**Hand-over after the hospital visit: UV-C disinfection tower**

The hospital wants a mobile UV-C lamp tower for cleaned, empty wards. A cleaner pushes it in, brakes it, plugs it in, starts it and leaves. It has no drive of its own. We expect to build 60 a year.

**Light**
- At least 1,000 W of lamps, shining all round.
- The light must begin no more than 200 mm above the floor, to get under beds.
- Staff want the dose recorded on every side.

**Supply**
- 120 V from a 15 A hospital outlet, so 12 A continuous at most.
- The cord must reach 8 m.

**Size and handling**
- It must pass a 1,100 mm doorway however its wheels stand, and be no taller than 1,500 mm, so that staff see over it.
- 60 kg at most.
- It must stand on a 10 degree slope.
- Short and tall staff grip it anywhere from 800 to 1,050 mm above the floor. The grip must take a 200 N pull.

**Safety**
- It must go out if anybody moves within 4 m, on any side, and at a stop button.
- No single electrical fault may keep the lamps lit after a stop.
- A broken lamp must not drop glass in the ward.

**Care**
- Rooms are at 15 to 30 °C. Staff wipe the tower daily with wet disinfectant cloths, lamps included, and press with about 10 N. Liquid on top must not run inside.
- Lamps are changed on site, under 2.8 m ceilings.

**The maker** has a general machine and sheet-metal shop with welding, plastics forming, printing and assembly. Regional suppliers cover castings, extrusions, mouldings, coatings, glass, electronics and standard parts.

**Design reasoning**

## What the ward and the outlet fix

Twelve amps at 120 V is 1,440 W for everything. I use 75 W lamps on twin ballasts that draw 165 W. Eight ballasts and a 25 W control supply take 8 × 165 + 25 = 1,345 W, or 11.2 A, and feed sixteen lamps: 1,200 W.

The mechanical cases are a 200 N pull on the handle, a hand wiping at 10 N, a 10 degree slope, and an uneven floor. On that floor two opposite castors carry all 47 kg, 231 N each. They are rated at 100 kg.

## Where the lamps, wheels and electronics go

| Choice | Taken | Alternative | Why it loses |
|---|---|---|---|
| Lamp count | 16, four groups of four | 18 | nine ballasts: 1,510 W, 12.6 A |
| Castors | on four outriggers, stems at radius 388 mm | under the deck | to stay under it, stems move in to about 150 mm: tips near 5 degrees, and light starts at 243 mm |
| Electronics | in a tube inside the lamp ring | in a base box 150 mm high | light starts at 289 mm |
| Reflector | folded, with flat wings | round trough about the lamp | sends light back into the lamp |

The outriggers stand on 94 mm risers, so the deck hangs between the wheels, 64 mm above the floor. Light leaves from 139 to 1,186 mm. The lamps lie on a 434 mm circle, 21.5 degrees apart in each group. A 25.5 degree gap at each outrigger takes a riser's rib and a post.

## Standing up and being pushed

With the wheels turned inward, the tipping line lies 388/√2 − 44 = 230 mm from the axis. The centre of mass is estimated at 580 mm, so the tower tips at about 22 degrees.

Rolling takes an estimated 15 N. With the wheels blocked, 47 × 9.81 × 230/946 = 112 N at the handle's middle starts to tip it over that line. The 200 N is therefore a proof load for the handle, with the tower held.

The handle is a vertical bar from 731 to 1,161 mm. Its post is a 16 mm rod, 1,140.5 mm long. With pinned ends and the grip at 800 mm, the worst height, the foot takes 92.2 N, and the lower handle screw's section sees 92.2 × 601 = 55.4 N·m. Flats and a 5.5 mm hole leave 192 mm³ of section there, so the stress is 289 MPa. That is beyond the 276 MPa yield of 6061-T6, so this post is 7075-T6, at about 500 MPa.

## Holding glass without loading it

Each lamp stands in a 50 mm quartz sleeve, and both wear FEP film to hold broken glass. A silicone ring with air holes caps each end of the sleeve. The lower ring sits on a ledge in a cup on the deck. The upper one can slide, since frame and quartz expand differently. A leaf spring holds the socket and lamp down with about 13 N. Core and posts carry the frame loads.

Each reflector is 0.6 mm sheet with hemmed edges, 4.1 mm from the sleeve at the nearest. Two braces tie each group's four together. I estimate 2.5 mm of movement at an edge under 10 N, still to be tested.

## Cooling without holes in the lid

The ballasts lose 8 × 165 − 1,200 = 120 W. At an estimated 40 m³/h the air warms by about 9 K. It enters through a filter under the deck, rises through the core and leaves over the crown's rim, under the lid's skirt, and down the sleeves. The only motor is the fan's: 0.01 N·m at 2,300 rpm is 2.4 W at the shaft, from 3.8 W electrical.

## Going out when somebody comes in

Eight motion sensors stand 43 and 47 degrees apart behind 100 degree lenses. Each sits 4 mm above the axis of a lens with 12.5 mm focal length, and so looks 18 degrees down. Four dose sensors share the same crown.

Two contactors lie in series. The processor switches one. A latch holds the other, and any motion sensor, the stop button or the watchdog clears it without software. The start button re-arms the latch through both mirror contacts, so a welded contactor prevents the next start.

## Making sixty a year

No volume here pays for hard tooling on large parts. Only the crown, the lid and the sleeve rings need simple tools.

| Pieces | Material | Process and what it asks |
|---|---|---|
| Deck, carrier | 6061-T6 plate, 10 and 5 mm | laser, routed chamfers, drilled in a jig; flat parts |
| Risers, outrigger arms | 6061-T6 | milled from two ends or sides |
| Posts, lid spacers | 6061-T6; the handle's post and the cord's 7075-T6 | sawn bar, tapped ends |
| Cord pegs | 6061-T6 | turned, tapped |
| Core and flanges | 6061-T6 | welded, then faced and drilled together |
| Cups, collars | 6061-T6 | turned, window milled |
| Reflectors, braces, tray, fan plate, grid, pan | 5052-H32 | laser, with bends where needed |
| Socket springs | 301 spring steel | laser, bend |
| Sleeve rings | silicone | moulded, parted at the web's rim |
| Crown | ABS V0 | vacuum-formed with 1.3 degrees of draft, painted against UV |
| Lid | 5052-H32 | spun, powder-coated |
| Sensor holders; switch bezel | PA12; ABS V0 | printed |
| Dose diffusers | PTFE | turned |

Bought: castors, handle, lamps, sockets, sleeves, ballasts, contactors, mains filter, supply, fan, air filter, motion lenses, lid buffers, glands, connectors, controls, sill ramps and fasteners. The circuit boards are assembled to our layout.

## Leads

The 10 m cord enters through an elbow gland in the deck, rises behind the reflectors and passes a second gland in the carrier. The power unit connects only at its top. Lamp leads rise through four grommets, one per group. The lid's controls and earth share one keyed plug. The stop loop runs through it, so no contactor closes with the lid unplugged.

Outside, the cord winds on two pegs, 320 mm apart on a second handle post, next to the first. Loops hung on the handle could slip off and trip staff. About 1 m of the 8.8 m leads up to the pegs. The rest makes ten turns, 6 × 0.76 + 4 × 0.82 = 7.8 m, in two layers 19 mm high, behind rims that stand 20 mm high.

## Building and servicing

1. Cups and core go on the deck, then the carrier with its collars.
2. Reflectors enter through the windows of cup and collar and are riveted.
3. Outriggers, castors and filter pan follow, then the crown with its sensors.
4. The tested power unit is lowered into the core. Lamps, sockets, springs and lid come last.

For a lamp change the lid comes off, then the lamp's spring and socket, and sleeve and lamp lift out together. The 1,178 mm lamp must clear the rim at 1,322.5 mm, so it needs 2.5 m. The air filter slides out between two castors.

## Check against the brief

| Target | Verdict |
|---|---|
| 1,000 W of lamps, all round | met: 1,200 W |
| Light from 200 mm or lower | met: 139 mm |
| Dose recorded on every side | four sensors; how their doses are stored and read out is still to be worked out, and calibration to be tested |
| 12 A | 11.2 A at a power factor of one; staying within 12 A takes 0.94 or better, which the ballasts' order must demand |
| Cord 8 m | met: about 8.8 m outside the tower, of 10 m in all |
| Doorway 1,100 mm | met: 991 mm with all wheels outward |
| Height 1,500 mm | met: 1,349 mm over the stop button |
| 60 kg | met on estimate: 47 kg; a cautious sum by groups gives 53.8 kg; weigh the first |
| 10 degree slope | tips only at about 22 degrees, on the estimated centre of mass; the brakes' hold is to be tested |
| Grip from 800 to 1,050 mm | met: 731 to 1,161 mm |
| 200 N pull | post at 289 MPa against about 500, with the tower held; to be proof-tested |
| Out on movement within 4 m | lenses rated 5 m; to be tested |
| Out at the stop button; no single fault keeps lamps lit | two independent contactors; to be tested |
| Glass held | film on lamp and sleeve; to be tested |
| Wiping at 10 N | to be tested |
| No liquid inside from above | no vents in the lid, sealed controls; the lid's screws and earth stud have no seals in the model yet and need sealing washers; to be tested |
| 15 to 30 °C | 9 K air rise on estimated flow; to be tested |
| Lamp change under 2.8 m | met: 2.5 m |

Trade-offs I accept, save the sill, the braked tower and the handle's gap, which stay open:
- A hard push against a sill can tip the tower, so staff must push low and slowly there. That isn't enough, and the doorway leaves no room for outriggers that would cure it. So two rubber ramps come in the box with every tower, one for each side of a sill, 1,000 mm wide and no steeper than 1 in 8. Rolling up them takes 47 × 9.81 × 0.124 + 15 = 72 N, and at 1,050 mm it takes 47 × 9.81 × 230/1,050 = 101 N to tip the tower against blocked wheels. With all the weight on the leading wheels, even a 1 mm edge asks for 461 × 11.2/62.5 + 15 = 98 N, so the ramps must run out thinner than that. They must also be as high as the hospital's sills, which are still to be measured. Before release they must be tried with a push at 1,050 mm; until then the sill stays a danger.
- Brakes block the wheels too, so from 101 N at 1,050 mm a pull can tip the braked tower. To stand 200 N there, the tipping line would have to lie 200 × 1,050/(47 × 9.81) = 455 mm out, which the doorway rules out. The hospital must be asked what pull the braked tower has to stand.
- The handle post bows some 26 mm at proof load if its ends are taken as pinned.
- Only 23 mm lies between handle and post, which keeps the bar inside the lid's edge but is tight for a gloved hand. Gloved staff must try it before release; if it pinches, the handle needs longer legs and the lid a wider edge.
- The cord's elbow clears the floor by only 30 mm. Two ramps for a 30 mm sill are 2 × 240 = 480 mm long, and the castors can stand 2 × 388/√2 = 549 mm apart along the way, so all wheels can be back on the floor with the sill under the elbow. Striking it would stop the tower as blocked wheels do, so even with ramps the tower must not cross sills above 25 mm. If the hospital has higher ones, the elbow must be raised before release.
- The cord's pegs stand some 29 mm out beyond the lid's edge and cast a little shade. Turns left on them shade more, so all the cord must come off before a start.
- The arms shade strips of floor.

The model below doesn't have the ramps.

design.py (build123d, millimetres) builds the pieces and their assembly, and ends with product, the parts list, where each made piece names the folder of its shop programs. Its other words: bodies: what moves as one, the first standing still; joins: how the copies of a body hold; joints: a tree, each at 0 in the pose drawn; holds_by: the pair that keeps a setting, or hand, or load; stops: copies that meet at the end of a range; rolls: how it runs on the floor; cables: drawn only; order: each copy with the way it comes from, and how far; show: about six seconds of the product at work; comes_out: pulls right out; along: threaded on before the wire is fixed; yearly: how many are made in a year; spec: the ratings, loads, sizes and flows of such a product; drives: what moves each axis. Part 1 of 3:

FILE: design.py
"""UV-C disinfection tower: sixteen sleeved lamps round a core that holds the ballasts, on four outrigger castors."""

import math

from build123d import *


# Lamp ring: four groups of four, with a wider gap for the post at each outrigger
LAMP_R = 217
LAMP_PITCH = 21.5  # degrees within a group
OUTRIGGERS = (0, 90, 180, 270)
GROUPS = [a + 45 for a in OUTRIGGERS]
LAMPS = [g + (k - 1.5) * LAMP_PITCH for g in GROUPS for k in range(4)]
MOTION_PODS = sorted(LAMPS[1::4] + LAMPS[3::4])  # 43 and 47 degrees apart: their fields meet 0.5 m from the axis
DOSE_PODS = LAMPS[0::4]
SWITCH_POD = LAMPS[2]  # the third pod of each group has no window; the rear one carries the main switch

# Metric threads: pitch and clearance hole
PITCH = {3: 0.5, 4: 0.7, 5: 0.8, 8: 1.25, 12: 1.75}
CLEAR = {3: 3.4, 4: 4.5, 5: 5.5, 8: 9}
TAP_DRILL = {3: 2.5, 4: 3.3, 5: 4.2, 8: 6.8}
M4_SINK, M8_SINK = 9, 18  # countersinks for ISO 10642
DOWEL_D, DOWEL_L, DOWEL_SLIP, DOWEL_DEPTH = 6, 12, 6.1, 7  # at the risers, each dowel is shut in between two blind holes

# Cut edges that a hand meets are broken before coating
EDGE_BREAK = 0.5

# Deck
DECK_Z, DECK_T, DECK_R = 64, 10, 258
DECK_TOP = DECK_Z + DECK_T
DECK_AIR_D = 150  # opening under the core
DECK_CUP_D = 50.5  # takes a cup's spigot and lets air through

# Outriggers, sized along +x from the tower's axis
STEM_R = 388
ARM_TOP, ARM_T, ARM_W, ARM_END_D = 188, 20, 74, 90
ARM_Z = ARM_TOP - ARM_T
ARM_ROOT, ARM_NECK_R, ARM_NOSE_R, ARM_EDGE = 241, 40, 8, 1
ARM_RECESS_D, ARM_RECESS, STEM_HOLE = 32, 14, 12.5
RISER_IN, RISER_OUT, RISER_FILLET = 247, 262, 9
RISER_CORNER_R = 1  # on its upright edges
RISER_H = ARM_Z - DECK_TOP
RIB_IN, RIB_W = 208, 20  # the riser's rib reaches in between two cups
FOOT_BOLTS, FOOT_DOWEL = [(245, 0), (219, 0)], (254.5, 25)
ARM_BOLTS, ARM_DOWEL = [(254.5, 25), (254.5, -25)], (219, 0)
M8_THREAD, M8_DRILL = 19, 24

# Posts and the handle
POST_R, POST_D, POST_SEAT = 246, 16, 3
POST_FLATS, POST_FOOT, POST_PLAY, POST_SEAT_R = 13, 4, 0.2, 4  # two flats on the foot key each post into its seat
POST_Z = ARM_TOP - POST_SEAT
POST_HEAD_D, POST_HEAD = 14, 8.5  # counterbore under the arm
HANDLE_R, HANDLE_Z, HANDLE_D, HANDLE_L, HANDLE_CENTRES, HANDLE_LEG_D = 283, 946, 12, 430, 320, 10
HANDLE_FLAT, HANDLE_FLAT_W = POST_FLATS / 2, 14  # flats on the post, from its axis
CORD_PEG_FOOT, CORD_PEG_D, CORD_PEG_L, CORD_PEG_RIM = (12, 3), 30, 60, (70, 4)  # two pegs on a second handle post take the cord, in ten turns and two layers
CORD_PEG_THREAD, CORD_PEG_DRILL = 15, 19

# Castor: five-inch wheel, M12 stem, tread brake; its balls and the pedal's latch are left out
WHEEL_D, WHEEL_W, WHEEL_RIM_D, WHEEL_HUB_W, AXLE_D = 127, 32, 94, 36, 8
CASTOR_H, CASTOR_TRAIL, CASTOR_HEAD_D, CASTOR_STEM = ARM_Z, 44, 52, 25
CASTOR_ANGLE = 225  # the way the wheels trail
AXLE = (CASTOR_TRAIL, WHEEL_D / 2 - CASTOR_H)
FORK_T, FORK_TOP, FORK_ROOF = 2.5, -11, -22
PEDAL_PIVOT, PEDAL_TRAVEL, PEDAL_W, PEDAL_REACH, SHOE_R, SHOE_ANGLE = (30, -26), 14, 34, 94, 4, 70

# Core
CARRIER_Z, CARRIER_T, CARRIER_R, CARRIER_LOBE_R, CARRIER_OPENING = 1210, 5, 236, 39, 208
CARRIER_TOP = CARRIER_Z + CARRIER_T
CARRIER_LAMP_D, CARRIER_LEAD_IN = 55.8, 0.8
CORE_D, CORE_WALL, CORE_SETBACK = 200, 2, 1
CORE_L = CARRIER_Z - DECK_TOP - 2 * CORE_SETBACK
FLANGE_D, FLANGE_T, FLANGE_PCD, FLANGE_PLAY = 262, 8, 235, 0.4  # the bore is cut this much over each lot of tube, as measured
FLANGE_BOLTS, FLANGE_DOWELS, DOWEL_SLOT = range(30, 360, 60), (0, 180), 2  # the flanges are faced, drilled and reamed after welding
CORD_ANGLE, CORD_R, EARTH_R = 45, 168, 118  # the cord rises behind the reflectors, and the earth stud stands next to it

# Cups, collars and reflectors
CUP_D, CUP_BORE, CUP_SEAT_D, CUP_SEAT, CUP_LEDGE = 70, 66, 55.2, 13, 4
CUP_FUNNEL = 23  # a cone from this height leads the sleeve's ring down into its seat
CUP_AIR_D, CUP_SPIGOT_D, CUP_SPIGOT, CUP_EDGE = 44, 50, 2, 0.5
CUP_RIM, COLLAR_RIM = 65, 24  # heights on the outer side, where the window ends
WINDOW_H, WINDOW_W, WINDOW_R, WINDOW_X = 20, 76, 25, 6
CUP_SCREW_R, M4_THREAD, M4_DRILL = 31.5, 9, 12
RIVET_HOLE, RIVET_SLOT = 3.3, 6
RIVET_LEVELS = (DECK_TOP + CUP_RIM + WINDOW_H / 2, CARRIER_Z - COLLAR_RIM - WINDOW_H / 2)
REFLECTOR_T, REFLECTOR_BEND_R, REFLECTOR_BACK, REFLECTOR_WING, REFLECTOR_ANGLE = 0.6, 1, 28, 36, 56  # flat wings throw the light past the lamp
HEM_ANGLE, HEM_R, HEM_LEG = 150, 0.6, 6  # an open hem, turned to the back, stiffens each wing's edge and makes it safe to wipe
REFLECTOR_TONGUE, REFLECTOR_TAB, REFLECTOR_FLOAT = (12, 18), (26, 9), 1  # width and length of what reaches into cup and collar
REFLECTOR_TAB_AT = 19.5  # along the wing: both edges of the tab lie close to the bore, and take the reflector's twist
REFLECTOR_X = -math.sqrt(CUP_BORE**2 - REFLECTOR_TONGUE[0] ** 2) / 2  # the tongue's edges lie on the bore
REFLECTOR_Z = DECK_TOP + CUP_RIM + WINDOW_H + REFLECTOR_FLOAT
REFLECTOR_L = CARRIER_Z - COLLAR_RIM - WINDOW_H - REFLECTOR_FLOAT - REFLECTOR_Z
BRACE_T, BRACE_W, BRACE_BEND_R, BRACE_END = 2, 16, 2, 14  # two strips tie the backs of each group's four reflectors together
BRACE_LEVELS, BRACE_RIVETS, BRACE_PLAY_HOLE = [REFLECTOR_L * k / 3 for k in (1, 2)], (-7, 7), 3.8  # up the reflector, and across its back
BRACE_R = LAMP_R + REFLECTOR_X

# Lamps in quartz sleeves
RING_D, RING_H, RING_WEB, RING_AIR_D, RING_AIR_R = 54.4, 14, 4, 7, 17.5  # the web's rim guides it, whatever the sleeve's size
RING_SKIRT_D, RING_LEAD_IN, RING_LEAD_OUT = 52.4, 2, 1  # on a sleeve 0.5 oversize the skirt swells to 53.9
RING_BORE, RING_EYE = 48.9, 18.5  # a stretch fit on the sleeve and on the lamp's base
SLEEVE_D, SLEEVE_WALL, SLEEVE_L = 50, 1.5, 1128
SLEEVE_Z = DECK_TOP + CUP_LEDGE + RING_WEB
LAMP_D, LAMP_GLASS, LAMP_BASE_D, LAMP_FOOT, LAMP_HEAD = 25, 1126, 19, 12, 32
LAMP_PIN_D, LAMP_PIN_L, LAMP_PINS = 2.35, 8, (7.9, 6.35)  # G10q base
SOCKET_Z = SLEEVE_Z + LAMP_GLASS + LAMP_HEAD
SOCKET_D, SOCKET_H, SOCKET_SKIRT, SOCKET_NECK_D, SOCKET_NECK = 26, 18, 26, 12, 4
SPRING_T, SPRING_W, SPRING_BEND_R, SPRING_PRELOAD = 0.8, 20, 3.5, 12  # bent so many degrees further than it sits: about 13 N
SPRING_HEEL, SPRING_SCREW, SPRING_LEG, SPRING_TIP = 163, 169.5, 178, 226  # radii from the tower's axis
SPRING_H = SOCKET_Z + SOCKET_H - CARRIER_TOP

# Crown and lid
LID_TOP, LID_T, LID_D, LID_SKIRT, LID_CORNER = 1328, 2.5, 582, 13, 5
LID_Z = LID_TOP - LID_T
LID_VENT = 3  # the air leaves over the crown's rim and under the lid's skirt, where nothing can drip in
CROWN_T, CROWN_H, CROWN_FOOT_R = 3.6, LID_Z - LID_VENT - CARRIER_TOP, 6
POD_CIRCLE, POD_R, POD_GROOVE_R, POD_DRAFT = 237.5, 45.5, 5, 1.3
CROWN_OPENING_R, CROWN_LAMP_R, CROWN_NOTCH_R = 205, 30, 6
CROWN_SCREW_R, CROWN_SCREWS, CROWN_SCREW_HOLE = 214, range(0, 360, 45), 5.5
BUFFER_R, BUFFER_D, BUFFER_H, BUFFER_THREAD = 271, 15, 15, 5  # the screw over each pod holds a buffer that backs the crown's rim
SPACER_R, SPACER_FLATS, SPACERS = 226, 12, [g + s * LAMP_PITCH for g in GROUPS for s in (-1, 1)]
SPACER_L, SPACER_THREAD, SPACER_DRILL = LID_Z - CARRIER_TOP, 12, 16
POST_L = LID_Z - POST_Z

# Sensors behind the round windows of the pods, sized outward from a pod's axis
SENSOR_Z, SENSOR_HOLE = 1289, 25
LENS_D, LENS_FLANGE_D, LENS_BACK, LENS_FLANGE, LENS_RIM, LENS_TIP, LENS_WALL = 24.6, 29, 36.5, 2, 43.5, 45.5, 1.5
HOLDER_D, HOLDER_BORE, HOLDER_BACK, HOLDER_SCREW_R, HOLDER_PILOT = 40, 22, 27.5, 14.5, 1.7  # puts the sensor 12.5 behind the lens, at its focus
HOLDER_LAND_D, GLUE_FILM, GLUE_BED = 32, 0.03, 0.6  # a narrow land bears on the pod's inside, and the glue fills the bed round it
HOOK_AT, HOOK_W, HOOK_BACK, HOOK_TIP, HOOK_LIP, HOOK_PLAY = 12.5, 5, 32, 43, 1.5, 0.7  # beside the buffer, a finger reaches over the crown's rim: upside down, it holds the saddle off the wall
PEG_AT, PEG_D, PEG_L, PEG_HOLE = (11, 7.5), 2.5, 3.5, 3.5  # a board lies flat on its holder one way only
BOARD_T = 1.6
SENSOR_BOARD, SENSOR_PLUG_AT, SENSOR_RISE = (30, 38), (0, -8), 4  # a motion sensor lies above its lens's axis, and so looks 18 degrees down

# Controls, sealed into the lid; the stop stands free on the handle's side and the beacon in the middle
CONTROL_R, STOP_ANGLE, START_ANGLE, LID_EARTH_R = 190, SPACERS[6], SPACERS[7], 200
BUTTON_HOLE, STOP_HOLE, STOP_PEG_HOLE = 22.3, 16.2, 2.2
LID_SOCKET_R, LID_SOCKET_ANGLE, LID_SOCKET_HOLES = 183, OUTRIGGERS[1], 36  # on the carrier: one plug takes the lid's controls and its earth

# Bezel of the main switch, sized outward from its pod's axis
SWITCH_Z, SWITCH_HOLE = 1283, 42
BEZEL_D, BEZEL_SPIGOT_D, BEZEL_BORE, BEZEL_FRONT, BEZEL_BACK, BEZEL_PANEL = 50, 41.4, 38.2, 48, 35, 2

# Power unit: a tray that hangs from the fan plate into the core; heights from the floor
TRAY_T, TRAY_W, TRAY_FLANGE, TRAY_BEND_R, TRAY_BOTTOM = 2, 180, 16, 2, 84
TRAY_EAR, TRAY_EAR_L, TRAY_EAR_SCREW, TRAY_NOTCH_Z = (64, 84), 21, (74, 13), 1180
TRAY_GROMMET = (50, 296)
GRID_D, GRID_SLOT_W, GRID_PITCH, GRID_OPEN_R, GRID_BAR = 194, 4, 7, 88, 4  # the tray's foot: it runs in the core, and keeps fingers from the terminals
FAN_PLATE_R, FAN_PLATE_T, FAN_PLATE_SCREW_R, FAN_PLATE_SCREWS = 160, 2, 148, (60, 120, 240, 300)
FAN_PLATE_TOP, FAN_PLATE_NOTCH = CARRIER_TOP + FAN_PLATE_T, (108, 34)  # the notch passes earth stud and gland: its inner radius and width
LAMP_GROMMETS, CONTROL_GROMMET, CONNECTOR_AT = [(34, 76), (-34, 76), (-34, -76), (34, -76)], (0, -80), (78, -24)
STATUS_GROMMET, THERMISTOR_AT = (0, 80), (0, 1040)  # the thermistor lies between the upper ballasts, where the tray is hottest
GUARD_T = 1.5
BALLAST_L, BALLAST_BODY, BALLAST_BLOCK, BALLAST_W, BALLAST_H, BALLAST_FOOT, BALLAST_HOLES = 360, 300, 14, 39, 28, 1, 348
BALLAST_X, BALLAST_TIERS, BALLAST_ENTRY = 32, (575, 990), 14
BALLAST_STATUS_AT, BALLAST_STATUS = 135, (8, 6, 5)  # socket of the status output, in the cover
FILTER_AT, FILTER_SIZE, FILTER_HOLES, FILTER_TAB_L, FILTER_TAB_PITCH = (36, 150), (60, 52, 30), 64, 9, 14
SUPPLY_AT = (-52, 140)
RAIL_AT, RAIL_L, RAIL_HOLES = (-15, 250), 80, 64  # EN 60715 top-hat rail 35 x 7.5
CONTACTOR_X, CONTACTOR_SIZE = (13.7, -13.7), (27, 85, 65)
DISTRIBUTOR_Z, DISTRIBUTOR_HOLES = 340, 128
CLIP_X, CLIP_Z, CLIP_LOW_Z = 76, range(420, 1180, 240), 220  # on the tray's front, the mains cores run down the right side and the control harness up the left
CONTROLLER_X, CONTROLLER_SIZE, CONTROLLER_HOLES = -106, (80, 116), (72, 108)
SENSOR_PLUGS = [(-26 + 10.4 * k, side * 53) for side in (1, -1) for k in range(6)]
PLUGGED_PODS = sorted(MOTION_PODS + DOSE_PODS, key=lambda a: (a < 180, min(a, 360 - a)))  # in the order of the plugs
POWER_PLUG, CONTACTOR_PLUGS, FAN_PLUG, PANEL_PLUG, STATUS_PLUG = (-32, -41), [(-19, -41), (-3, -41)], (-31, 22), (-22, 41), (16, -42.5)

# Air filter, which slides into a pan under the deck from between two castors
AIR_FILTER, AIR_FILTER_T, AIR_FILTER_FRAME, AIR_FILTER_PLEAT, AIR_FILTER_TAB = 170, 12, 8, 7, (40, 30, 1.5)
GASKET_T, GASKET_SQUEEZE = 3, 1
PAN_T, PAN_BEND_R, PAN_W, PAN_FLANGE, PAN_OPENING, PAN_LIP, PAN_ANGLE = 1.5, 1.5, 178, 16, 154, 12, 45
PAN_DEPTH = PAN_T + AIR_FILTER_T + GASKET_T - GASKET_SQUEEZE
PAN_REAR = PAN_BEND_R - AIR_FILTER / 2  # where the lip begins to bend
PAN_Z, PAN_SCREW_HOLE, PAN_SCREW_GRID = DECK_Z - PAN_DEPTH, 5, (196, 120)  # wide holes, as they lie across four bends

# Mains cord: 10 m long, of which the first metre and a half lies here with the plug
CORD_D, PLUG_AT = 9.6, (706, -800)
CORD_LIE = [(687, -600, 5), (638, -377, 5), (591, -235, 5), (502, 7, 5), (460, 110, 20), (400, 190, 40), (330, 210, 44), (250, 180, 44)]
ELBOW_ANGLE = 25  # the way that the cord leaves under the deck
GROMMET_LANE, CLIP_LANE, PLUG_HEIGHT = 5.5, 2.9, 7  # leads from a grommet's and a clip's axis; the boards' plugs
STATUS_LANES = (235, 305, 210, 330, 180, 0, 150, 30, 90)  # degrees round their grommet

# Bought ventilation and switchgear: outsides only
FAN_S, FAN_T, FAN_P, FAN_HOLE, FAN_FLANGE, FAN_BORE, FAN_HUB, FAN_BLADES, FAN_STRUT, FAN_WIRE, FAN_LEADS = 120, 25, 105, 4.3, 4, 115.6, 42, 7, 3.4, 1.5, 72
FAN_WIRES = [k * 1.1 * FAN_WIRE for k in (-1, 0, 1)]  # plus, minus, tacho
SUPPLY_SIZE, SUPPLY_HOLES, SUPPLY_THREAD, SUPPLY_PITCH, SUPPLY_STEP, SUPPLY_BLOCK = (78, 51, 28), 55, 2, 7.62, 14, 15
SUPPLY_TERMINALS = [(k - 2) * SUPPLY_PITCH - 3.5 for k in range(5)]  # minus, plus, earth, neutral, live
CONTACTOR_POLES, CONTACTOR_POLE_Z, CONTACTOR_COIL_Z, CONTACTOR_SHOULDER = (0, -9, 9), 22, 38, 46  # live, neutral, mirror contact
DISTRIBUTOR_SIZE, DISTRIBUTOR_EAR, DISTRIBUTOR_PORT = (116, 36, 24), 2, (13.5, 28.5, 12)
DISTRIBUTOR_PORTS = [(k - 2.5) * 19 for k in range(6)]  # the first is the input
CONNECTOR_CUT, CONNECTOR_RIM, CONNECTOR_H, CONNECTOR_DEEP, CONNECTOR_PIN_D = (26.5, 13.5), (30, 17, 2), 14, 18, 2.2
CONNECTOR_POLES = (-7.5, 0, 7.5)  # live, earth, neutral
LID_SOCKET_SIZE, LID_SOCKET_EAR, LID_SOCKET_PORT, LID_PLUG_H, LID_PLUG_PITCH = (26, 21, 20), 3, (20, 16, 10), 16, 5
LID_PLUG_POLES = [(x * LID_PLUG_PITCH, y * LID_PLUG_PITCH) for x in (-1, 0, 1) for y in (-1, 0, 1)]  # the first is the earth
GROMMET_HOLE, GROMMET_BORE, GROMMET_D, GROMMET_LIP = 25, 19, 31, 2
GLAND_D, GLAND_HOLE, GLAND_THREAD, GLAND_FLATS, GLAND_H, GLAND_HEX, GLAND_NUT = 20, 20.4, 15, 24, 24, 6, (24, 4)  # M20 x 1.5, long thread
ELBOW_R, ELBOW_D, ELBOW_COLLAR = 20, 21, 3
ROCKER_RIM, ROCKER_CUT, ROCKER_DEPTH, ROCKER_TAB_L, ROCKER_TILT = (32, 25, 2.2), (30.2, 22.2), 17, 9, 8
ROCKER_TABS = [(x, y) for x in (0, 10) for y in (-5.5, 5.5)]
BUTTON_D = 22  # IEC 60947-5-1 mounting
STOP_D, STOP_COLLAR, STOP_HEAD, STOP_RISE, STOP_TRAVEL, STOP_STEM, STOP_PEG_R = 16, (25, 5), (30, 11), 21, 4, 13, 10.4
STOP_NECK, STOP_DEEP, STOP_NUT, STOP_TABS, STOP_TAB_L = 10, 28, (20, 4), (8.8, 13), 6
START_HEAD, START_BUTTON, START_TRAVEL, START_THREAD, START_DEEP, START_TAB, START_TAB_L = (25, 2.2), 17, 3, 16, 30, 5.5, 7
BEACON_COLLAR, BEACON_H, BEACON_DEEP, BEACON_BAY, BEACON_POLE = (29, 3), 12, 42, 9, 6
PLUG_BODY, PLUG_RELIEF, PLUG_FACE, PLUG_BLADES, PLUG_PIN = 26, 20, (26, 27), (12.7, 5.2), 6.7  # NEMA 5-15P
LUG_D, LUG_T, LUG_L, LUG_BARREL = 9.5, 0.8, 17.8, 4
RIVET_D, RIVET_HEAD, RIVET_GRIP = 3.2, 6.7, CUP_D / 2 + REFLECTOR_X + REFLECTOR_T
STANDOFF_L = 12
CLINCH_D, CLINCH_H, CLINCH_HOLE, CLINCH_SHANK = 7.9, 2, 5.4, 0.9  # M4
CLIP_D, CLIP_W, CLIP_T, CLIP_BEND, CLIP_LEGS, CLIP_HOLE, CLIP_SCREW, CLIP_END = 10, 10, 1.2, 1, 2.6, 4.4, 13, 18
TOOTHED_WASHER = (5.3, 10, 0.6)  # DIN 6798 A, pressed flat

# Standard fasteners
CAP_HEAD = {4: (7, 4, 3), 5: (8.5, 5, 4), 8: (13, 8, 6)}  # across, high, key
PAN_HEAD = {2.2: (4.2, 1.8), 3: (5.6, 2.4), 4: (8, 3.1)}
NUT = {3: (5.5, 2.4, 4), 4: (7, 3.2, 5), 5: (8, 4.7, 6.2), 12: (18, 10.8, 14.4)}  # across flats, plain height, with nylon insert
WASHER = {4: (4.3, 9, 0.8), 12: (13, 24, 2.5)}
LARGE_WASHER = (4.3, 12, 1)  # ISO 7093 M4
SUNK_KEY = {4: (2.5, 1.8), 8: (5, 3.5)}  # across, deep

UP = (Align.CENTER, Align.CENTER, Align.MIN)
DOWN = (Align.CENTER, Align.CENTER, Align.MAX)


def polar(r, angle, z=0):
    return (r * math.cos(math.radians(angle)), r * math.sin(math.radians(angle)), z)


def turned(point, angle):
    """A point of the plan, turned about the tower's axis."""
    c, s = math.cos(math.radians(angle)), math.sin(math.radians(angle))
    return (point[0] * c - point[1] * s, point[0] * s + point[1] * c)


def into(point, way):
    """The place of a hole that enters at point and runs along way."""
    return Location(Plane(point, z_dir=-Vector(way)))


def blind_hole(places, d, depth):
    with Locations(*places):
        Cylinder(d / 2, depth, align=DOWN, mode=Mode.SUBTRACT)


def tapped_hole(places, d, thread, drilled):
    blind_hole(places, d, thread)
    blind_hole(places, TAP_DRILL[d], drilled)


def cut_circles(points, d):
    with Locations(*[p[:2] for p in points]):
        Circle(d / 2, mode=Mode.SUBTRACT)


def corners_at(sketch, points):
    return [sketch.vertices().sort_by_distance((*p, 0))[0] for p in points]


def end_faces(part):
    """The lowest face and the highest."""
    faces = part.faces().sort_by(Axis.Z)
    return ShapeList([faces[0], faces[-1]])


def grid(width, height):
    return [(sx * width / 2, sy * height / 2) for sx in (-1, 1) for sy in (-1, 1)]


# ---------------------------------------------------------------- chassis

CUP_SCREWS = [turned((LAMP_R, s * CUP_SCREW_R), a) for a in LAMPS for s in (-1, 1)]
COLLAR_SCREWS = [turned((LAMP_R + s * CUP_SCREW_R, 0), a) for a in LAMPS for s in (-1, 1)]
CORE_BOLTS = [polar(FLANGE_PCD / 2, a)[:2] for a in FLANGE_BOLTS]
RISER_BOLTS = [turned(p, a) for a in OUTRIGGERS for p in FOOT_BOLTS]
RISER_DOWELS = [turned(FOOT_DOWEL, a) for a in OUTRIGGERS]
CORE_DOWELS = [polar(FLANGE_PCD / 2, a)[:2] for a in FLANGE_DOWELS]
PAN_SCREWS = [turned(p, PAN_ANGLE) for p in grid(*PAN_SCREW_GRID)]
CORD_AT, EARTH_AT, DECK_EARTH_AT = polar(CORD_R, CORD_ANGLE)[:2], polar(EARTH_R, CORD_ANGLE)[:2], polar(EARTH_R, -CORD_ANGLE)[:2]  # the lower flange lies upside down


def deck_outline():
    with BuildSketch() as outline:
        Circle(DECK_R)
        Rectangle(2 * RISER_OUT, ARM_W)  # ears under the risers
        Rectangle(ARM_W, 2 * RISER_OUT)
        Circle(DECK_AIR_D / 2, mode=Mode.SUBTRACT)
        cut_circles([CORD_AT], GLAND_HOLE)
        cut_circles([polar(LAMP_R, a) for a in LAMPS], DECK_CUP_D)
    return outline.sketch


def make_deck():
    with BuildPart() as deck:
        extrude(deck_outline(), amount=DECK_T)
        chamfer(end_faces(deck).edges(), EDGE_BREAK)
        for points, d in ((PAN_SCREWS, 4), ([DECK_EARTH_AT], CLEAR[5])):
            with Locations(*points):
                Hole(d / 2)
        blind_hole([(*p, DECK_T) for p in RISER_DOWELS], DOWEL_D, DOWEL_DEPTH)
        for points, d, sink in ((RISER_BOLTS + CORE_BOLTS, 8, M8_SINK), (CUP_SCREWS, 4, M4_SINK)):
            with Locations(*[into((*p, 0), (0, 0, 1)) for p in points]):
                CounterSinkHole(CLEAR[d] / 2, sink / 2, counter_sink_angle=90)
    return deck.part


def from_riser(point, z):
    """A point of an outrigger, in the coordinates of its riser or arm."""
    return (point[0] - POST_R, point[1], z)


def riser_section():
    with BuildSketch() as section:
        with Locations((RISER_IN - POST_R, 0)):
            Rectangle(RISER_OUT - RISER_IN, ARM_W, align=(Align.MIN, Align.CENTER))
            Rectangle(RISER_IN - RIB_IN, RIB_W, align=(Align.MAX, Align.CENTER))
        fillet(corners_at(section, [(RISER_IN - POST_R, s * RIB_W / 2) for s in (-1, 1)]), RISER_FILLET)
        fillet(corners_at(section, [(x - POST_R, s * w / 2) for x, w in ((RISER_OUT, ARM_W), (RISER_IN, ARM_W), (RIB_IN, RIB_W)) for s in (-1, 1)]), RISER_CORNER_R)
    return section.sketch


def make_riser():
    with BuildPart() as riser:
        extrude(riser_section(), amount=RISER_H)
        chamfer(end_faces(riser).edges(), EDGE_BREAK)
        tapped_hole([into(from_riser(p, 0), (0, 0, 1)) for p in FOOT_BOLTS], 8, M8_THREAD, M8_DRILL)
        tapped_hole([from_riser(p, RISER_H) for p in ARM_BOLTS], 8, M8_THREAD, M8_DRILL)
        blind_hole([into(from_riser(FOOT_DOWEL, 0), (0, 0, 1))], DOWEL_SLIP, DOWEL_DEPTH)
        blind_hole([from_riser(ARM_DOWEL, RISER_H)], DOWEL_D, DOWEL_DEPTH)
    return riser.part


def arm_outline():
    root, end = ARM_ROOT - POST_R, STEM_R - POST_R
    neck = end - math.sqrt(ARM_END_D**2 - ARM_W**2) / 2
    with BuildSketch() as outline:
        with Locations((root, 0)):
            Rectangle(end - root, ARM_W, align=(Align.MIN, Align.CENTER))
            Rectangle(ARM_ROOT - RIB_IN, RIB_W, align=(Align.MAX, Align.CENTER))
        with Locations((end, 0)):
            Circle(ARM_END_D / 2)
        fillet(corners_at(outline, [(neck, s * ARM_W / 2) for s in (-1, 1)]), ARM_NECK_R)
        fillet(corners_at(outline, [(root, s * RIB_W / 2) for s in (-1, 1)]), ARM_NOSE_R)
        fillet(corners_at(outline, [(x, s * w / 2) for x, w in ((root, ARM_W), (RIB_IN - POST_R, RIB_W)) for s in (-1, 1)]), 3)
    return outline.sketch


def post_seat():
    with BuildSketch() as seat:
        RectangleRounded(POST_FLATS + POST_PLAY, POST_D + POST_PLAY, POST_SEAT_R)
    return seat.sketch


def make_outrigger_arm():
    with BuildPart() as arm:
        extrude(arm_outline(), amount=ARM_T)
        with Locations(from_riser((STEM_R, 0), ARM_T)):
            CounterBoreHole(STEM_HOLE / 2, ARM_RECESS_D / 2, ARM_RECESS)
        extrude(Plane.XY.offset(ARM_T) * post_seat(), amount=-POST_SEAT, mode=Mode.SUBTRACT)
        with Locations(into((0, 0, 0), (0, 0, 1))):
            CounterBoreHole(CLEAR[8] / 2, POST_HEAD_D / 2, POST_HEAD)
        blind_hole([into(from_riser(ARM_DOWEL, 0), (0, 0, 1))], DOWEL_SLIP, DOWEL_DEPTH)
        chamfer(end_faces(arm)[-1].outer_wire().edges(), ARM_EDGE)
        underside, top = end_faces(arm)
        chamfer(underside.edges() + top.inner_wires().edges(), EDGE_BREAK)
        with Locations(*[from_riser(p, ARM_T) for p in ARM_BOLTS]):
            CounterSinkHole(CLEAR[8] / 2, M8_SINK / 2, counter_sink_angle=90)
    return arm.part


def make_post():
    with BuildPart() as post:
        Cylinder(POST_D / 2, POST_L, align=UP)
        with GridLocations(POST_FLATS + POST_D, 0, 2, 1):
            Box(POST_D, POST_D, POST_FOOT, align=UP, mode=Mode.SUBTRACT)
        tapped_hole([into((0, 0, 0), (0, 0, 1)), Location((0, 0, POST_L))], 8, M8_THREAD, M8_DRILL)
    return post.part


HANDLE_LEGS = [HANDLE_Z + s * HANDLE_CENTRES / 2 for s in (-1, 1)]


def make_handle_post():
    with BuildPart() as post:
        add(make_post())
        with Locations(*[(s * (HANDLE_FLAT + POST_D / 2), 0, z - POST_Z) for z in HANDLE_LEGS for s in (-1, 1)]):
            Box(POST_D, POST_D, HANDLE_FLAT_W, mode=Mode.SUBTRACT)
        blind_hole([into((POST_D / 2, 0, z - POST_Z), (-1, 0, 0)) for z in HANDLE_LEGS], CLEAR[5], POST_D)
    return post.part


def make_handle():
    reach = HANDLE_R - POST_R - HANDLE_FLAT
    legs = [into((0, 0, z - HANDLE_Z), (1, 0, 0)) for z in HANDLE_LEGS]
    with BuildPart() as handle:
        with Locations((reach, 0, 0)):
            Cylinder(HANDLE_D / 2, HANDLE_L)
        chamfer(handle.edges().filter_by(GeomType.CIRCLE), 1)
        with Locations(*legs):
            Cylinder(HANDLE_LEG_D / 2, reach, align=DOWN)
        blind_hole(legs, 5, 15)
    return handle.part


def make_cord_peg():
    """Along z, from the flat on its post out to the rim that keeps the turns on."""
    (foot, start), (rim, thick), r = CORD_PEG_FOOT, CORD_PEG_RIM, CORD_PEG_D / 2
    end = start + CORD_PEG_L
    with BuildPart() as peg:
        with BuildSketch(Plane.XZ) as section:
            Polygon((0, 0), (foot / 2, 0), (foot / 2, start), (r, start), (r, end), (rim / 2, end), (rim / 2, end + thick), (0, end + thick), align=None)
            fillet(corners_at(section, [(r, start), (rim / 2, end), (rim / 2, end + thick)]), 1.5)
        revolve(axis=Axis.Z)
        tapped_hole([into((0, 0, 0), (0, 0, 1))], 5, CORD_PEG_THREAD, CORD_PEG_DRILL)
    return peg.part


def make_castor_head():
    with BuildPart() as head:
        with Locations((0, 0, -3)):
            Cylinder(CASTOR_HEAD_D / 2, -3 - FORK_TOP - 0.2, align=DOWN)  # dust cap over the upper race
        fillet(head.edges().group_by(Axis.Z)[-1], 4)
        with BuildSketch():
            RegularPolygon(15, 6, major_radius=False)
        extrude(amount=-3)
        Cylinder(6, CASTOR_STEM, align=UP)
        chamfer(head.edges().group_by(Axis.Z)[-1], 1)
        Cylinder(8, -FORK_ROOF + 0.2, align=DOWN)  # king pin
        with Locations((0, 0, FORK_ROOF - 0.2)):
            Cylinder(14, 3, align=DOWN)  # lower race
    return head.part


def make_castor_fork():
    outside = WHEEL_HUB_W + 2 * FORK_T
    hood = PEDAL_PIVOT[0] + 12
    with BuildPart() as fork:
        with BuildSketch(Plane.XZ):
            with Locations(((hood - 16) / 2, FORK_ROOF - 3)):
                RectangleRounded(hood + 16, 16, 4)
            with Locations(AXLE):
                Circle(11)
            make_hull()
        extrude(amount=outside / 2, both=True)
        with Locations((0, 0, FORK_ROOF)):
            Box(4 * WHEEL_D, WHEEL_HUB_W, CASTOR_H, align=DOWN, mode=Mode.SUBTRACT)
            Cylinder(CASTOR_HEAD_D / 2 + 1, FORK_TOP - FORK_ROOF, align=UP)  # race housing
        with Locations(Location((AXLE[0], 0, AXLE[1]), (90, 0, 0))):
            Cylinder(AXLE_D / 2, outside)
        with BuildSketch(Plane.XZ.offset(outside / 2), Plane.XZ.offset(-outside / 2 - 5)):  # the axle's head and nut
            with Locations(AXLE):
                RegularPolygon(6.5, 6, major_radius=False)
        extrude(amount=5)
        with Locations(Location((PEDAL_PIVOT[0], 0, PEDAL_PIVOT[1]), (90, 0, 0))):
            Cylinder(2, outside + 2)
        Cylinder(8.1, -2 * FORK_ROOF + 1, mode=Mode.SUBTRACT)
    return fork.part


def make_castor_pedal():
    px, pz = PEDAL_PIVOT
    pressed = polar(WHEEL_D / 2 + SHOE_R, SHOE_ANGLE)
    shoe = turned((AXLE[0] + pressed[0] - px, AXLE[1] + pressed[1] - pz), PEDAL_TRAVEL)
    shoe = (px + shoe[0], pz + shoe[1])
    with BuildPart() as pedal:
        with BuildSketch(Plane.XZ):
            Polygon((px, FORK_ROOF), (px, FORK_ROOF - 6), shoe, (PEDAL_REACH - 12, shoe[1] - 1), (PEDAL_REACH, shoe[1] - 3), (PEDAL_REACH, shoe[1]), (PEDAL_REACH - 13, shoe[1] + 3), (shoe[0] - 2, FORK_ROOF), align=None)
            with Locations(shoe):
                Circle(SHOE_R)
            with Locations(PEDAL_PIVOT):
                Circle(FORK_ROOF - pz - 0.1)
                Circle(2.1, mode=Mode.SUBTRACT)
        extrude(amount=PEDAL_W / 2, both=True)
    return pedal.part


def make_castor_wheel():
    rim, hub = WHEEL_RIM_D / 2, WHEEL_HUB_W / 2 - 0.2
    with BuildPart() as wheel:  # centre with its thread guards, about y
        with BuildSketch():
            side = [(AXLE_D / 2 + 0.1, hub), (13, hub), (rim - 8, WHEEL_W / 2 - 2), (rim - 7, WHEEL_W / 2 - 5), (rim - 4, WHEEL_W / 2 - 5), (rim - 3, WHEEL_W / 2 - 1), (rim, WHEEL_W / 2 - 1)]
            Polygon(*[(r, -y) for r, y in side], *side[::-1], align=None)
        revolve(axis=Axis.Y)
    return wheel.part


def make_castor_tyre():
    with BuildPart() as tyre:
        Cylinder(WHEEL_D / 2, WHEEL_W, rotation=(90, 0, 0))
        fillet(tyre.edges().filter_by(GeomType.CIRCLE), 12)
        Cylinder(WHEEL_RIM_D / 2, WHEEL_W, rotation=(90, 0, 0), mode=Mode.SUBTRACT)
    return tyre.part


def make_core():
    with BuildPart() as core:
        with BuildSketch():
            Circle(CORE_D / 2)
            Circle(CORE_D / 2 - CORE_WALL, mode=Mode.SUBTRACT)
        extrude(amount=CORE_L)
    return core.part


def flange_outline():
    with BuildSketch() as outline:
        Circle(FLANGE_D / 2)
        Circle((CORE_D + FLANGE_PLAY) / 2, mode=Mode.SUBTRACT)
    return outline.sketch


def make_core_flange():
    with BuildPart() as flange:
        extrude(flange_outline(), amount=FLANGE_T)
        for points, d in ((CORE_BOLTS, 8), (CORE_DOWELS, DOWEL_D), ([EARTH_AT], CLEAR[5])):
            with Locations(*points):
                Hole(d / 2)
    return flange.part


STANDOFFS = [(CONTROLLER_X + x, y) for x, y in grid(*CONTROLLER_HOLES)]
LID_SOCKET_SCREWS = [turned((LID_SOCKET_R, s * LID_SOCKET_HOLES / 2), LID_SOCKET_ANGLE) for s in (-1, 1)]
CARRIER_TAPS = {4: [polar(SPRING_SCREW, a)[:2] for a in LAMPS] + [polar(CROWN_SCREW_R, a)[:2] for a in CROWN_SCREWS] + LID_SOCKET_SCREWS, 5: [polar(FAN_PLATE_SCREW_R, a)[:2] for a in FAN_PLATE_SCREWS]}


def carrier_outline():
    with BuildSketch() as outline:
        Circle(CARRIER_R)
        with Locations(*[polar(LAMP_R, a) for a in LAMPS]):
            Circle(CARRIER_LOBE_R)
            Circle(CARRIER_LAMP_D / 2, mode=Mode.SUBTRACT)
        Circle(CARRIER_OPENING / 2, mode=Mode.SUBTRACT)
        cut_circles(CORE_BOLTS, CLEAR[8])
        cut_circles([polar(SPACER_R, a) for a in SPACERS], CLEAR[5])
        cut_circles(STANDOFFS[:2], CLEAR[8])  # clears two screw heads under the fan plate
        cut_circles([EARTH_AT], CLEAR[5])
        cut_circles([CORD_AT], GLAND_HOLE)
    return outline.sketch


def dowel_slot():
    """The second dowel only keeps the carrier from turning."""
    with BuildSketch() as slot:
        with Locations(CORE_DOWELS[1]):
            SlotCenterToCenter(DOWEL_SLOT, DOWEL_SLIP)
    return slot.sketch


def make_carrier():
    with BuildPart() as carrier:
        extrude(carrier_outline(), amount=CARRIER_T)
        rims = [rim for face in end_faces(carrier) for rim in (face.outer_wire(), face.inner_wires().sort_by(SortBy.LENGTH)[-1])]  # outline and central opening
        chamfer(ShapeList(rims).edges(), EDGE_BREAK)
        with Locations(*[polar(LAMP_R, a, CARRIER_T) for a in LAMPS]):
            CounterSinkHole(CARRIER_LAMP_D / 2, CARRIER_LAMP_D / 2 + CARRIER_LEAD_IN, counter_sink_angle=90)
        for d, points in [(CLEAR[4], COLLAR_SCREWS), (DOWEL_SLIP, CORE_DOWELS[:1]), *CARRIER_TAPS.items()]:
            with Locations(*points):
                Hole(d / 2)
        extrude(dowel_slot(), amount=CARRIER_T, mode=Mode.SUBTRACT)
    return carrier.part


# ---------------------------------------------------------------- lamp columns


def mouth_profile(rim):
    """Half section that cup and collar share, from the outside over the mouth down to the ring's seat."""
    top, e = rim + WINDOW_H, CUP_EDGE
    return [(CUP_D / 2 - e, 0), (CUP_D / 2, e), (CUP_D / 2, top - e), (CUP_D / 2 - e, top), (CUP_BORE / 2 + e, top), (CUP_BORE / 2, top - e), (CUP_BORE / 2, CUP_FUNNEL), (CUP_SEAT_D / 2, CUP_SEAT)]


CUP_PROFILE = mouth_profile(CUP_RIM) + [(CUP_SEAT_D / 2, CUP_LEDGE), (CUP_AIR_D / 2, CUP_LEDGE), (CUP_AIR_D / 2, -CUP_SPIGOT), (CUP_SPIGOT_D / 2 - CUP_EDGE, -CUP_SPIGOT), (CUP_SPIGOT_D / 2, CUP_EDGE - CUP_SPIGOT), (CUP_SPIGOT_D / 2, 0)]
COLLAR_PROFILE = mouth_profile(COLLAR_RIM) + [(CUP_SEAT_D / 2, 2 * CUP_EDGE), (CUP_SEAT_D / 2 + CUP_EDGE, 0)]
CUP_HOLES = [(0, s * CUP_SCREW_R, 0) for s in (-1, 1)]
COLLAR_HOLES = [(s * CUP_SCREW_R, 0, 0) for s in (-1, 1)]


def windowed_socket(profile, rim, holes):
    with BuildPart() as socket:
        with BuildSketch(Plane.XZ):
            Polygon(*profile, align=None)
        revolve(axis=Axis.Z)
        with BuildSketch(Plane.YZ.offset(WINDOW_X)):  # the round-cornered end of the lamp's window
            with Locations((0, rim + WINDOW_W / 2)):
                RectangleRounded(WINDOW_W, WINDOW_W, WINDOW_R)
        extrude(amount=CUP_D / 2, mode=Mode.SUBTRACT)
        tapped_hole([into(p, (0, 0, 1)) for p in holes], 4, M4_THREAD, M4_DRILL)
        blind_hole([into((0, 0, rim + WINDOW_H / 2), (-1, 0, 0))], RIVET_HOLE, CUP_D)
    return socket.part


def make_lamp_cup():
    return windowed_socket(CUP_PROFILE, CUP_RIM, CUP_HOLES)


def make_lamp_collar():
    return windowed_socket(COLLAR_PROFILE, COLLAR_RIM, COLLAR_HOLES)


def reflector_ends():
    """The middle of the back, flat: y across, z along. Its tongues take the rivets, the upper one in a slot."""
    wide, long = REFLECTOR_TONGUE
    with BuildSketch() as ends:
        with Locations((0, REFLECTOR_L / 2)):
            RectangleRounded(wide, REFLECTOR_L + 2 * long, 2)
        cut_circles([(0, RIVET_LEVELS[0] - REFLECTOR_Z)], RIVET_HOLE)
        with Locations((0, RIVET_LEVELS[1] - REFLECTOR_Z)):
            SlotOverall(RIVET_SLOT, RIVET_HOLE, rotation=90, mode=Mode.SUBTRACT)
    return ends.sketch


def reflector_tabs():
    """The middle of a wing, flat. Its tabs stand in the bores, and lead the sleeve's ring into them."""
    wide, long = REFLECTOR_TAB
    with BuildSketch() as tabs:
        with Locations((0, REFLECTOR_L / 2)):
            RectangleRounded(wide, REFLECTOR_L + 2 * long, 2)
    return tabs.sketch


def reflector_hem():
    """Section of a hem: the wing ends on x = 0, between y = -t and 0."""
    t, r = REFLECTOR_T, HEM_R
    with BuildSketch() as hem:
        with BuildLine():
            inner, outer = (CenterArc((0, r), radius, -90, HEM_ANGLE) for radius in (r, r + t))
            leg = inner % 1 * HEM_LEG
            Polyline(inner @ 1, inner @ 1 + leg, outer @ 1 + leg, outer @ 1)
            Line(inner @ 0, outer @ 0)
        make_face()
    return hem.sketch


BRACE_HOLES = [(y, z) for z in BRACE_LEVELS for y in BRACE_RIVETS]


def make_reflector():
    t, r = REFLECTOR_T, REFLECTOR_BEND_R
    wing, inward = Vector(polar(1, 90 - REFLECTOR_ANGLE)), Vector(polar(1, -REFLECTOR_ANGLE))
    corner = Vector(REFLECTOR_X, REFLECTOR_BACK / 2)
    tip, crease = corner + wing * REFLECTOR_WING, corner + Vector(t, -t * math.tan(math.radians(REFLECTOR_ANGLE / 2)))
    half = [(p.X, p.Y) for p in (corner, tip, tip + inward * t, crease)]
    with BuildPart() as reflector:
        with BuildSketch() as section:
            Polygon(*half, *[(x, -y) for x, y in half[::-1]], align=None)
            for (x, y), radius in ((half[0], r + t), (half[3], r)):
                fillet(corners_at(section, [(x, y), (x, -y)]), radius)
            with Locations(Location(tip, 90 - REFLECTOR_ANGLE)):
                hem = add(reflector_hem())
            mirror(hem, about=Plane.XZ)
        extrude(amount=REFLECTOR_L)
        extrude(Plane.YZ.offset(REFLECTOR_X) * reflector_ends(), amount=t)
        for s in (-1, 1):
            middle, normal, along = (Vector(v.X, s * v.Y) for v in (corner + wing * REFLECTOR_TAB_AT, inward, wing * s))
            extrude(Plane(middle, x_dir=along, z_dir=normal) * reflector_tabs(), amount=t)
        blind_hole([into((REFLECTOR_X, y, z), (1, 0, 0)) for y, z in BRACE_HOLES], BRACE_PLAY_HOLE, t)
    return reflector.part


def make_reflector_brace():
    """About the tower's axis: a strip with one flat behind each reflector of a group, the first square to x."""
    flats = [k * LAMP_PITCH for k in range(4)]
    knees = lambda r: [turned((r, r * math.tan(math.radians(LAMP_PITCH / 2))), a) for a in flats[:-1]]
    side = lambda r: [(r, -BRACE_END), *knees(r), turned((r, BRACE_END), flats[-1])]
    with BuildPart() as brace:
        with BuildSketch() as section:
            Polygon(*side(BRACE_R), *side(BRACE_R - BRACE_T)[::-1], align=None)
            fillet(corners_at(section, knees(BRACE_R)), BRACE_BEND_R + BRACE_T)
            fillet(corners_at(section, knees(BRACE_R - BRACE_T)), BRACE_BEND_R)
        extrude(amount=BRACE_W / 2, both=True)
        blind_hole([into((*turned((BRACE_R, y), a), 0), polar(-1, a)) for a in flats for y in BRACE_RIVETS], RIVET_HOLE, BRACE_T)
    return brace.part


def make_sleeve_ring():
    rim, skirt = RING_D / 2, RING_SKIRT_D / 2
    with BuildPart() as ring:
        with BuildSketch(Plane.XZ):
            outside = [(rim - RING_LEAD_IN, 0), (rim, RING_LEAD_IN), (rim, RING_WEB), (skirt, 2 * RING_WEB), (skirt, RING_H - RING_LEAD_OUT), (skirt - RING_LEAD_OUT, RING_H)]
            Polygon(*outside, (RING_BORE / 2, RING_H), (RING_BORE / 2, RING_WEB), (RING_EYE / 2, RING_WEB), (RING_EYE / 2, 0), align=None)
        revolve(axis=Axis.Z)
        with PolarLocations(RING_AIR_R, 6):
            Hole(RING_AIR_D / 2)
    return ring.part


def make_quartz_sleeve():
    with BuildPart() as sleeve:
        with BuildSketch():
            Circle(SLEEVE_D / 2)
            Circle(SLEEVE_D / 2 - SLEEVE_WALL, mode=Mode.SUBTRACT)
        extrude(amount=SLEEVE_L)
    return sleeve.part


def make_uv_lamp():
    with BuildPart() as lamp:
        Cylinder(LAMP_D / 2, LAMP_GLASS, align=UP)
        with Locations((0, 0, -LAMP_FOOT)):  # ceramic ends
            Cylinder(LAMP_BASE_D / 2, LAMP_FOOT + LAMP_GLASS + LAMP_HEAD, align=UP)
        chamfer(lamp.edges().group_by(Axis.Z)[0] + lamp.edges().group_by(Axis.Z)[-1], 1)
        with Locations(*[(x, y, LAMP_GLASS + LAMP_HEAD) for x, y in grid(*LAMP_PINS)]):
            Cylinder(LAMP_PIN_D / 2, LAMP_PIN_L, align=UP)
    return lamp.part

def make_lamp_socket():
    with BuildPart() as socket:
        with Locations((0, 0, -SOCKET_SKIRT)):
            Cylinder(SOCKET_D / 2, SOCKET_SKIRT + SOCKET_H, align=UP)
        chamfer(socket.edges().filter_by(GeomType.CIRCLE), 1)
        with BuildSketch():  # the neck's flats lie in the spring's fork
            with Locations((SOCKET_NECK / 2, 0)):
                SlotCenterToCenter(SOCKET_NECK, SOCKET_NECK_D)
        extrude(amount=SOCKET_H + SOCKET_NECK)
        Cylinder(LAMP_BASE_D / 2 + 0.3, SOCKET_SKIRT, align=DOWN, mode=Mode.SUBTRACT)
        blind_hole([into((x, y, 0), (0, 0, 1)) for x, y in grid(*LAMP_PINS)], LAMP_PIN_D, LAMP_PIN_L + 1)
    return socket.part


def make_socket_spring():
    heel, leg, tip, neck = (r - SPRING_SCREW for r in (SPRING_HEEL, SPRING_LEG, SPRING_TIP, LAMP_R))
    t, top = SPRING_T, SPRING_H
    with BuildPart() as spring:
        with BuildSketch(Plane.XZ) as section:
            Polygon((heel, 0), (leg + t, 0), (leg + t, top), (tip, top), (tip, top + t), (leg, top + t), (leg, t), (heel, t), align=None)
            fillet(corners_at(section, [(leg, t), (leg + t, top)]), SPRING_BEND_R)
            fillet(corners_at(section, [(leg + t, 0), (leg, top + t)]), SPRING_BEND_R + t)
        extrude(amount=SPRING_W / 2, both=True)
        Hole(CLEAR[4] / 2)
        with BuildSketch(Plane.XY.offset(top)):  # fork round the socket's neck
            SlotCenterPoint((tip, 0), (neck, 0), SOCKET_NECK_D + 0.4)
        extrude(amount=t, mode=Mode.SUBTRACT)
    return spring.part


# ---------------------------------------------------------------- crown


def pod_radius(z):
    """Outside radius of a pod, z above the crown's underside."""
    return POD_R - (CROWN_H - z) * math.tan(math.radians(POD_DRAFT))


def pod_outline(radius):
    """Sixteen pods of that radius, and the round grooves that join them; a post stands in every fourth."""
    half = math.radians(LAMP_PITCH / 2)
    groove_circle = POD_CIRCLE * math.cos(half) + math.sqrt((POD_R + POD_GROOVE_R) ** 2 - (POD_CIRCLE * math.sin(half)) ** 2)
    grooves = [Vector(polar(POST_R, g - 45) if k == 0 else polar(groove_circle, g + (k - 2) * LAMP_PITCH)) for g in GROUPS for k in range(4)]
    pods = [Vector(polar(POD_CIRCLE, a)) for a in LAMPS]
    touch = lambda pod, groove: pod + (groove - pod).normalized() * radius
    with BuildSketch() as outline:
        with BuildLine():
            for k, pod in enumerate(pods):
                before, after, following = grooves[k], grooves[(k + 1) % len(pods)], pods[(k + 1) % len(pods)]
                ThreePointArc(touch(pod, before), pod + pod.normalized() * radius, touch(pod, after))
                ThreePointArc(touch(pod, after), after - after.normalized() * ((after - pod).length - radius), touch(following, after))
        make_face()
    return outline.sketch


def crown_skin(inset, height):
    """The solid within the crown's outside (inset 0), or within its inside (inset one wall)."""
    with BuildPart() as skin:
        extrude(pod_outline(pod_radius(height) - inset).moved(Location((0, 0, height))), amount=height - inset, dir=(0, 0, -1), taper=POD_DRAFT)
        fillet(skin.edges().group_by(Axis.Z)[0], CROWN_FOOT_R - inset)
    return skin.part


def crown_opening():
    with BuildSketch() as opening:
        Circle(CROWN_OPENING_R)
        with Locations(*[polar(LAMP_R, a) for a in LAMPS]):
            Circle(CROWN_LAMP_R)
        with Locations(*[polar(LAMP_R + CUP_SCREW_R, a) for a in LAMPS]):
            Circle(CROWN_NOTCH_R)
    return opening.sketch


POD_HOLES = [(a, SENSOR_Z, SENSOR_HOLE) for a in MOTION_PODS + DOSE_PODS] + [(SWITCH_POD, SWITCH_Z, SWITCH_HOLE)]
CROWN_WINDOWS = [(polar(POD_CIRCLE + POD_R + 2, a, z - CARRIER_TOP), polar(-1, a), d) for a, z, d in POD_HOLES]
CROWN_HOLES = [(polar(SPACER_R, a), SPACER_FLATS + 4) for a in SPACERS] + [(polar(CROWN_SCREW_R, a), CROWN_SCREW_HOLE) for a in CROWN_SCREWS]


def make_crown():
    with BuildPart() as crown:
        add(crown_skin(0, CROWN_H))
        add(crown_skin(CROWN_T, CROWN_H + 1), mode=Mode.SUBTRACT)
        with BuildSketch():
            add(crown_opening())
            for point, d in CROWN_HOLES:
                with Locations(point):
                    Circle(d / 2)
        extrude(amount=CROWN_T + 1, mode=Mode.SUBTRACT)
        for point, inward, d in CROWN_WINDOWS:
            blind_hole([into(point, inward)], d, POD_R / 2)
    return crown.part


STOP_AT, START_AT, LID_EARTH_AT = polar(CONTROL_R, STOP_ANGLE)[:2], polar(CONTROL_R, START_ANGLE)[:2], polar(LID_EARTH_R, CORD_ANGLE)[:2]
SPACER_POINTS, BUFFER_POINTS = [polar(SPACER_R, a)[:2] for a in SPACERS], [polar(BUFFER_R, a)[:2] for a in LAMPS]
LID_HOLES = {
    CLEAR[4]: BUFFER_POINTS,
    CLEAR[5]: SPACER_POINTS + [LID_EARTH_AT],
    CLEAR[8]: [polar(POST_R, a)[:2] for a in OUTRIGGERS],
    BUTTON_HOLE: [START_AT, (0, 0)],
    STOP_HOLE: [STOP_AT],
    STOP_PEG_HOLE: [(STOP_AT[0] + STOP_PEG_R, STOP_AT[1])],
}


def make_lid():
    """Its origin lies on the underside."""
    r, t, hem = LID_D / 2, LID_T, LID_T - LID_SKIRT
    with BuildPart() as lid:
        with BuildSketch(Plane.XZ) as section:
            Polygon((0, 0), (r - t, 0), (r - t, hem), (r, hem), (r, t), (0, t), align=None)
            fillet(corners_at(section, [(r - t, 0)]), LID_CORNER)
            fillet(corners_at(section, [(r, t)]), LID_CORNER + t)
            chamfer(corners_at(section, [(r - t, hem), (r, hem)]), EDGE_BREAK)
        revolve(axis=Axis.Z)
        for d, points in LID_HOLES.items():
            with Locations(*points):
                Hole(d / 2)
    return lid.part


def make_lid_spacer():
    with BuildPart() as spacer:
        hexagon(SPACER_FLATS, 0, SPACER_L)
        tapped_hole([into((0, 0, 0), (0, 0, 1)), Location((0, 0, SPACER_L))], 5, SPACER_THREAD, SPACER_DRILL)
    return spacer.part


def make_lid_buffer():
    with BuildPart() as buffer:
        Cylinder(BUFFER_D / 2, BUFFER_H, align=DOWN)
        fillet(buffer.edges().group_by(Axis.Z)[0], 3)
        blind_hole([(0, 0, 0)], 4, BUFFER_THREAD)
    return buffer.part


def pod_cone(level, offset):
    """The solid within a pod's outside, offset outward, about a point of its axis at that height above the floor."""
    reach = BEZEL_D
    with BuildPart() as cone:
        Cone(*(pod_radius(level - CARRIER_TOP + z) + offset for z in (-reach, reach)), 2 * reach, rotation=(0, 0, 180))
    return cone.part


def make_sensor_holder():
    """About the pod's axis; its saddle is bonded to the inside of the pod."""
    lip = CARRIER_TOP + CROWN_H + HOOK_PLAY - SENSOR_Z
    with BuildPart() as holder:
        with Locations((HOOK_BACK, HOOK_AT, lip)):
            Box(HOOK_TIP - HOOK_BACK, HOOK_W, lip - HOLDER_BORE / 2, align=(Align.MIN, Align.CENTER, Align.MAX))
        for d, gap in ((HOLDER_D, GLUE_BED), (HOLDER_LAND_D, GLUE_FILM)):
            with BuildSketch(Plane.YZ.offset(HOLDER_BACK)):
                Circle(d / 2)
                Circle(HOLDER_BORE / 2, mode=Mode.SUBTRACT)
            extrude(amount=POD_R)
            add(pod_cone(SENSOR_Z, -CROWN_T - gap), mode=Mode.INTERSECT)
        with Locations((HOOK_BACK, HOOK_AT, lip)):
            Box(HOOK_TIP - HOOK_BACK, HOOK_W, HOOK_LIP, align=(Align.MIN, Align.CENTER, Align.MIN))
        with Locations(into((HOLDER_BACK, *PEG_AT), (1, 0, 0))):
            Cylinder(PEG_D / 2, PEG_L, align=UP)
        chamfer(holder.faces().sort_by(Axis.X)[0].edges(), 0.5)
        blind_hole([into((LENS_BACK, 0, 0), (1, 0, 0))], LENS_FLANGE_D + 0.4, POD_R)
        blind_hole([into((HOLDER_BACK, 0, s * HOLDER_SCREW_R), (1, 0, 0)) for s in (-1, 1)], HOLDER_PILOT, 7.5)
    return holder.part


def make_switch_bezel():
    """About the pod's axis; its saddle is bonded to the outside of the pod, and its spigot into the hole."""
    with BuildPart() as bezel:
        with BuildSketch(Plane.YZ.offset(BEZEL_FRONT)):
            Circle(BEZEL_D / 2)
        extrude(amount=-POD_R / 2)
        chamfer(bezel.faces().sort_by(Axis.X)[-1].edges(), 0.5)
        add(pod_cone(SWITCH_Z, GLUE_FILM), mode=Mode.SUBTRACT)
        with BuildSketch(Plane.YZ.offset(BEZEL_BACK)):
            Circle(BEZEL_SPIGOT_D / 2)
        extrude(amount=BEZEL_FRONT - BEZEL_BACK)
        blind_hole([into((BEZEL_FRONT - BEZEL_PANEL, 0, 0), (-1, 0, 0))], BEZEL_BORE, POD_R)
        with Locations((BEZEL_FRONT, 0, 0)):
            Box(4 * BEZEL_PANEL, ROCKER_CUT[1], ROCKER_CUT[0], mode=Mode.SUBTRACT)
    return bezel.part


def lens_cap():
    """A domed cap with a flange, along z from the flange's back."""
    rim, tip, r = LENS_RIM - LENS_BACK, LENS_TIP - LENS_BACK, LENS_D / 2
    with BuildPart() as cap:
        with BuildSketch(Plane.XZ):
            with BuildLine():
                Polyline((0, tip), (0, rim - 0.5), (r - LENS_WALL, rim - 0.5), (r - LENS_WALL, 0), (LENS_FLANGE_D / 2, 0), (LENS_FLANGE_D / 2, LENS_FLANGE), (r, LENS_FLANGE), (r, rim))
                TangentArc((0, tip), (r, rim), tangent=(1, 0))
            make_face()
        revolve(axis=Axis.Z)
    return cap.part


def make_dose_diffuser():
    return lens_cap()


def make_motion_lens():
    return lens_cap()


def bare_board(size, holes, d):
    with BuildPart() as board:
        with BuildSketch():
            RectangleRounded(*size, 3)
            cut_circles(holes, d)
        extrude(amount=BOARD_T)
    return board.part


SENSOR_BOARD_HOLES = [(0, s * HOLDER_SCREW_R) for s in (-1, 1)]


def sensor_board():
    with BuildPart() as board:
        add(bare_board(SENSOR_BOARD, SENSOR_BOARD_HOLES, 2.5))
        with Locations(PEG_AT):
            Hole(PEG_HOLE / 2)
    return board.part


def make_motion_board():
    return sensor_board()


def make_dose_board():
    return sensor_board()


def make_controller_board():
    return bare_board(CONTROLLER_SIZE, grid(*CONTROLLER_HOLES), 3.2)


# ---------------------------------------------------------------- power unit and pan

BALLASTS = [(s * BALLAST_X, z) for z in BALLAST_TIERS for s in (-1, 1)]
BALLAST_SCREWS = [(x, z + s * BALLAST_HOLES / 2) for x, z in BALLASTS for s in (-1, 1)]
FILTER_SCREWS = [(FILTER_AT[0] + s * FILTER_HOLES / 2, FILTER_AT[1]) for s in (-1, 1)]
RAIL_SCREWS = [(RAIL_AT[0] + s * RAIL_HOLES / 2, RAIL_AT[1]) for s in (-1, 1)]
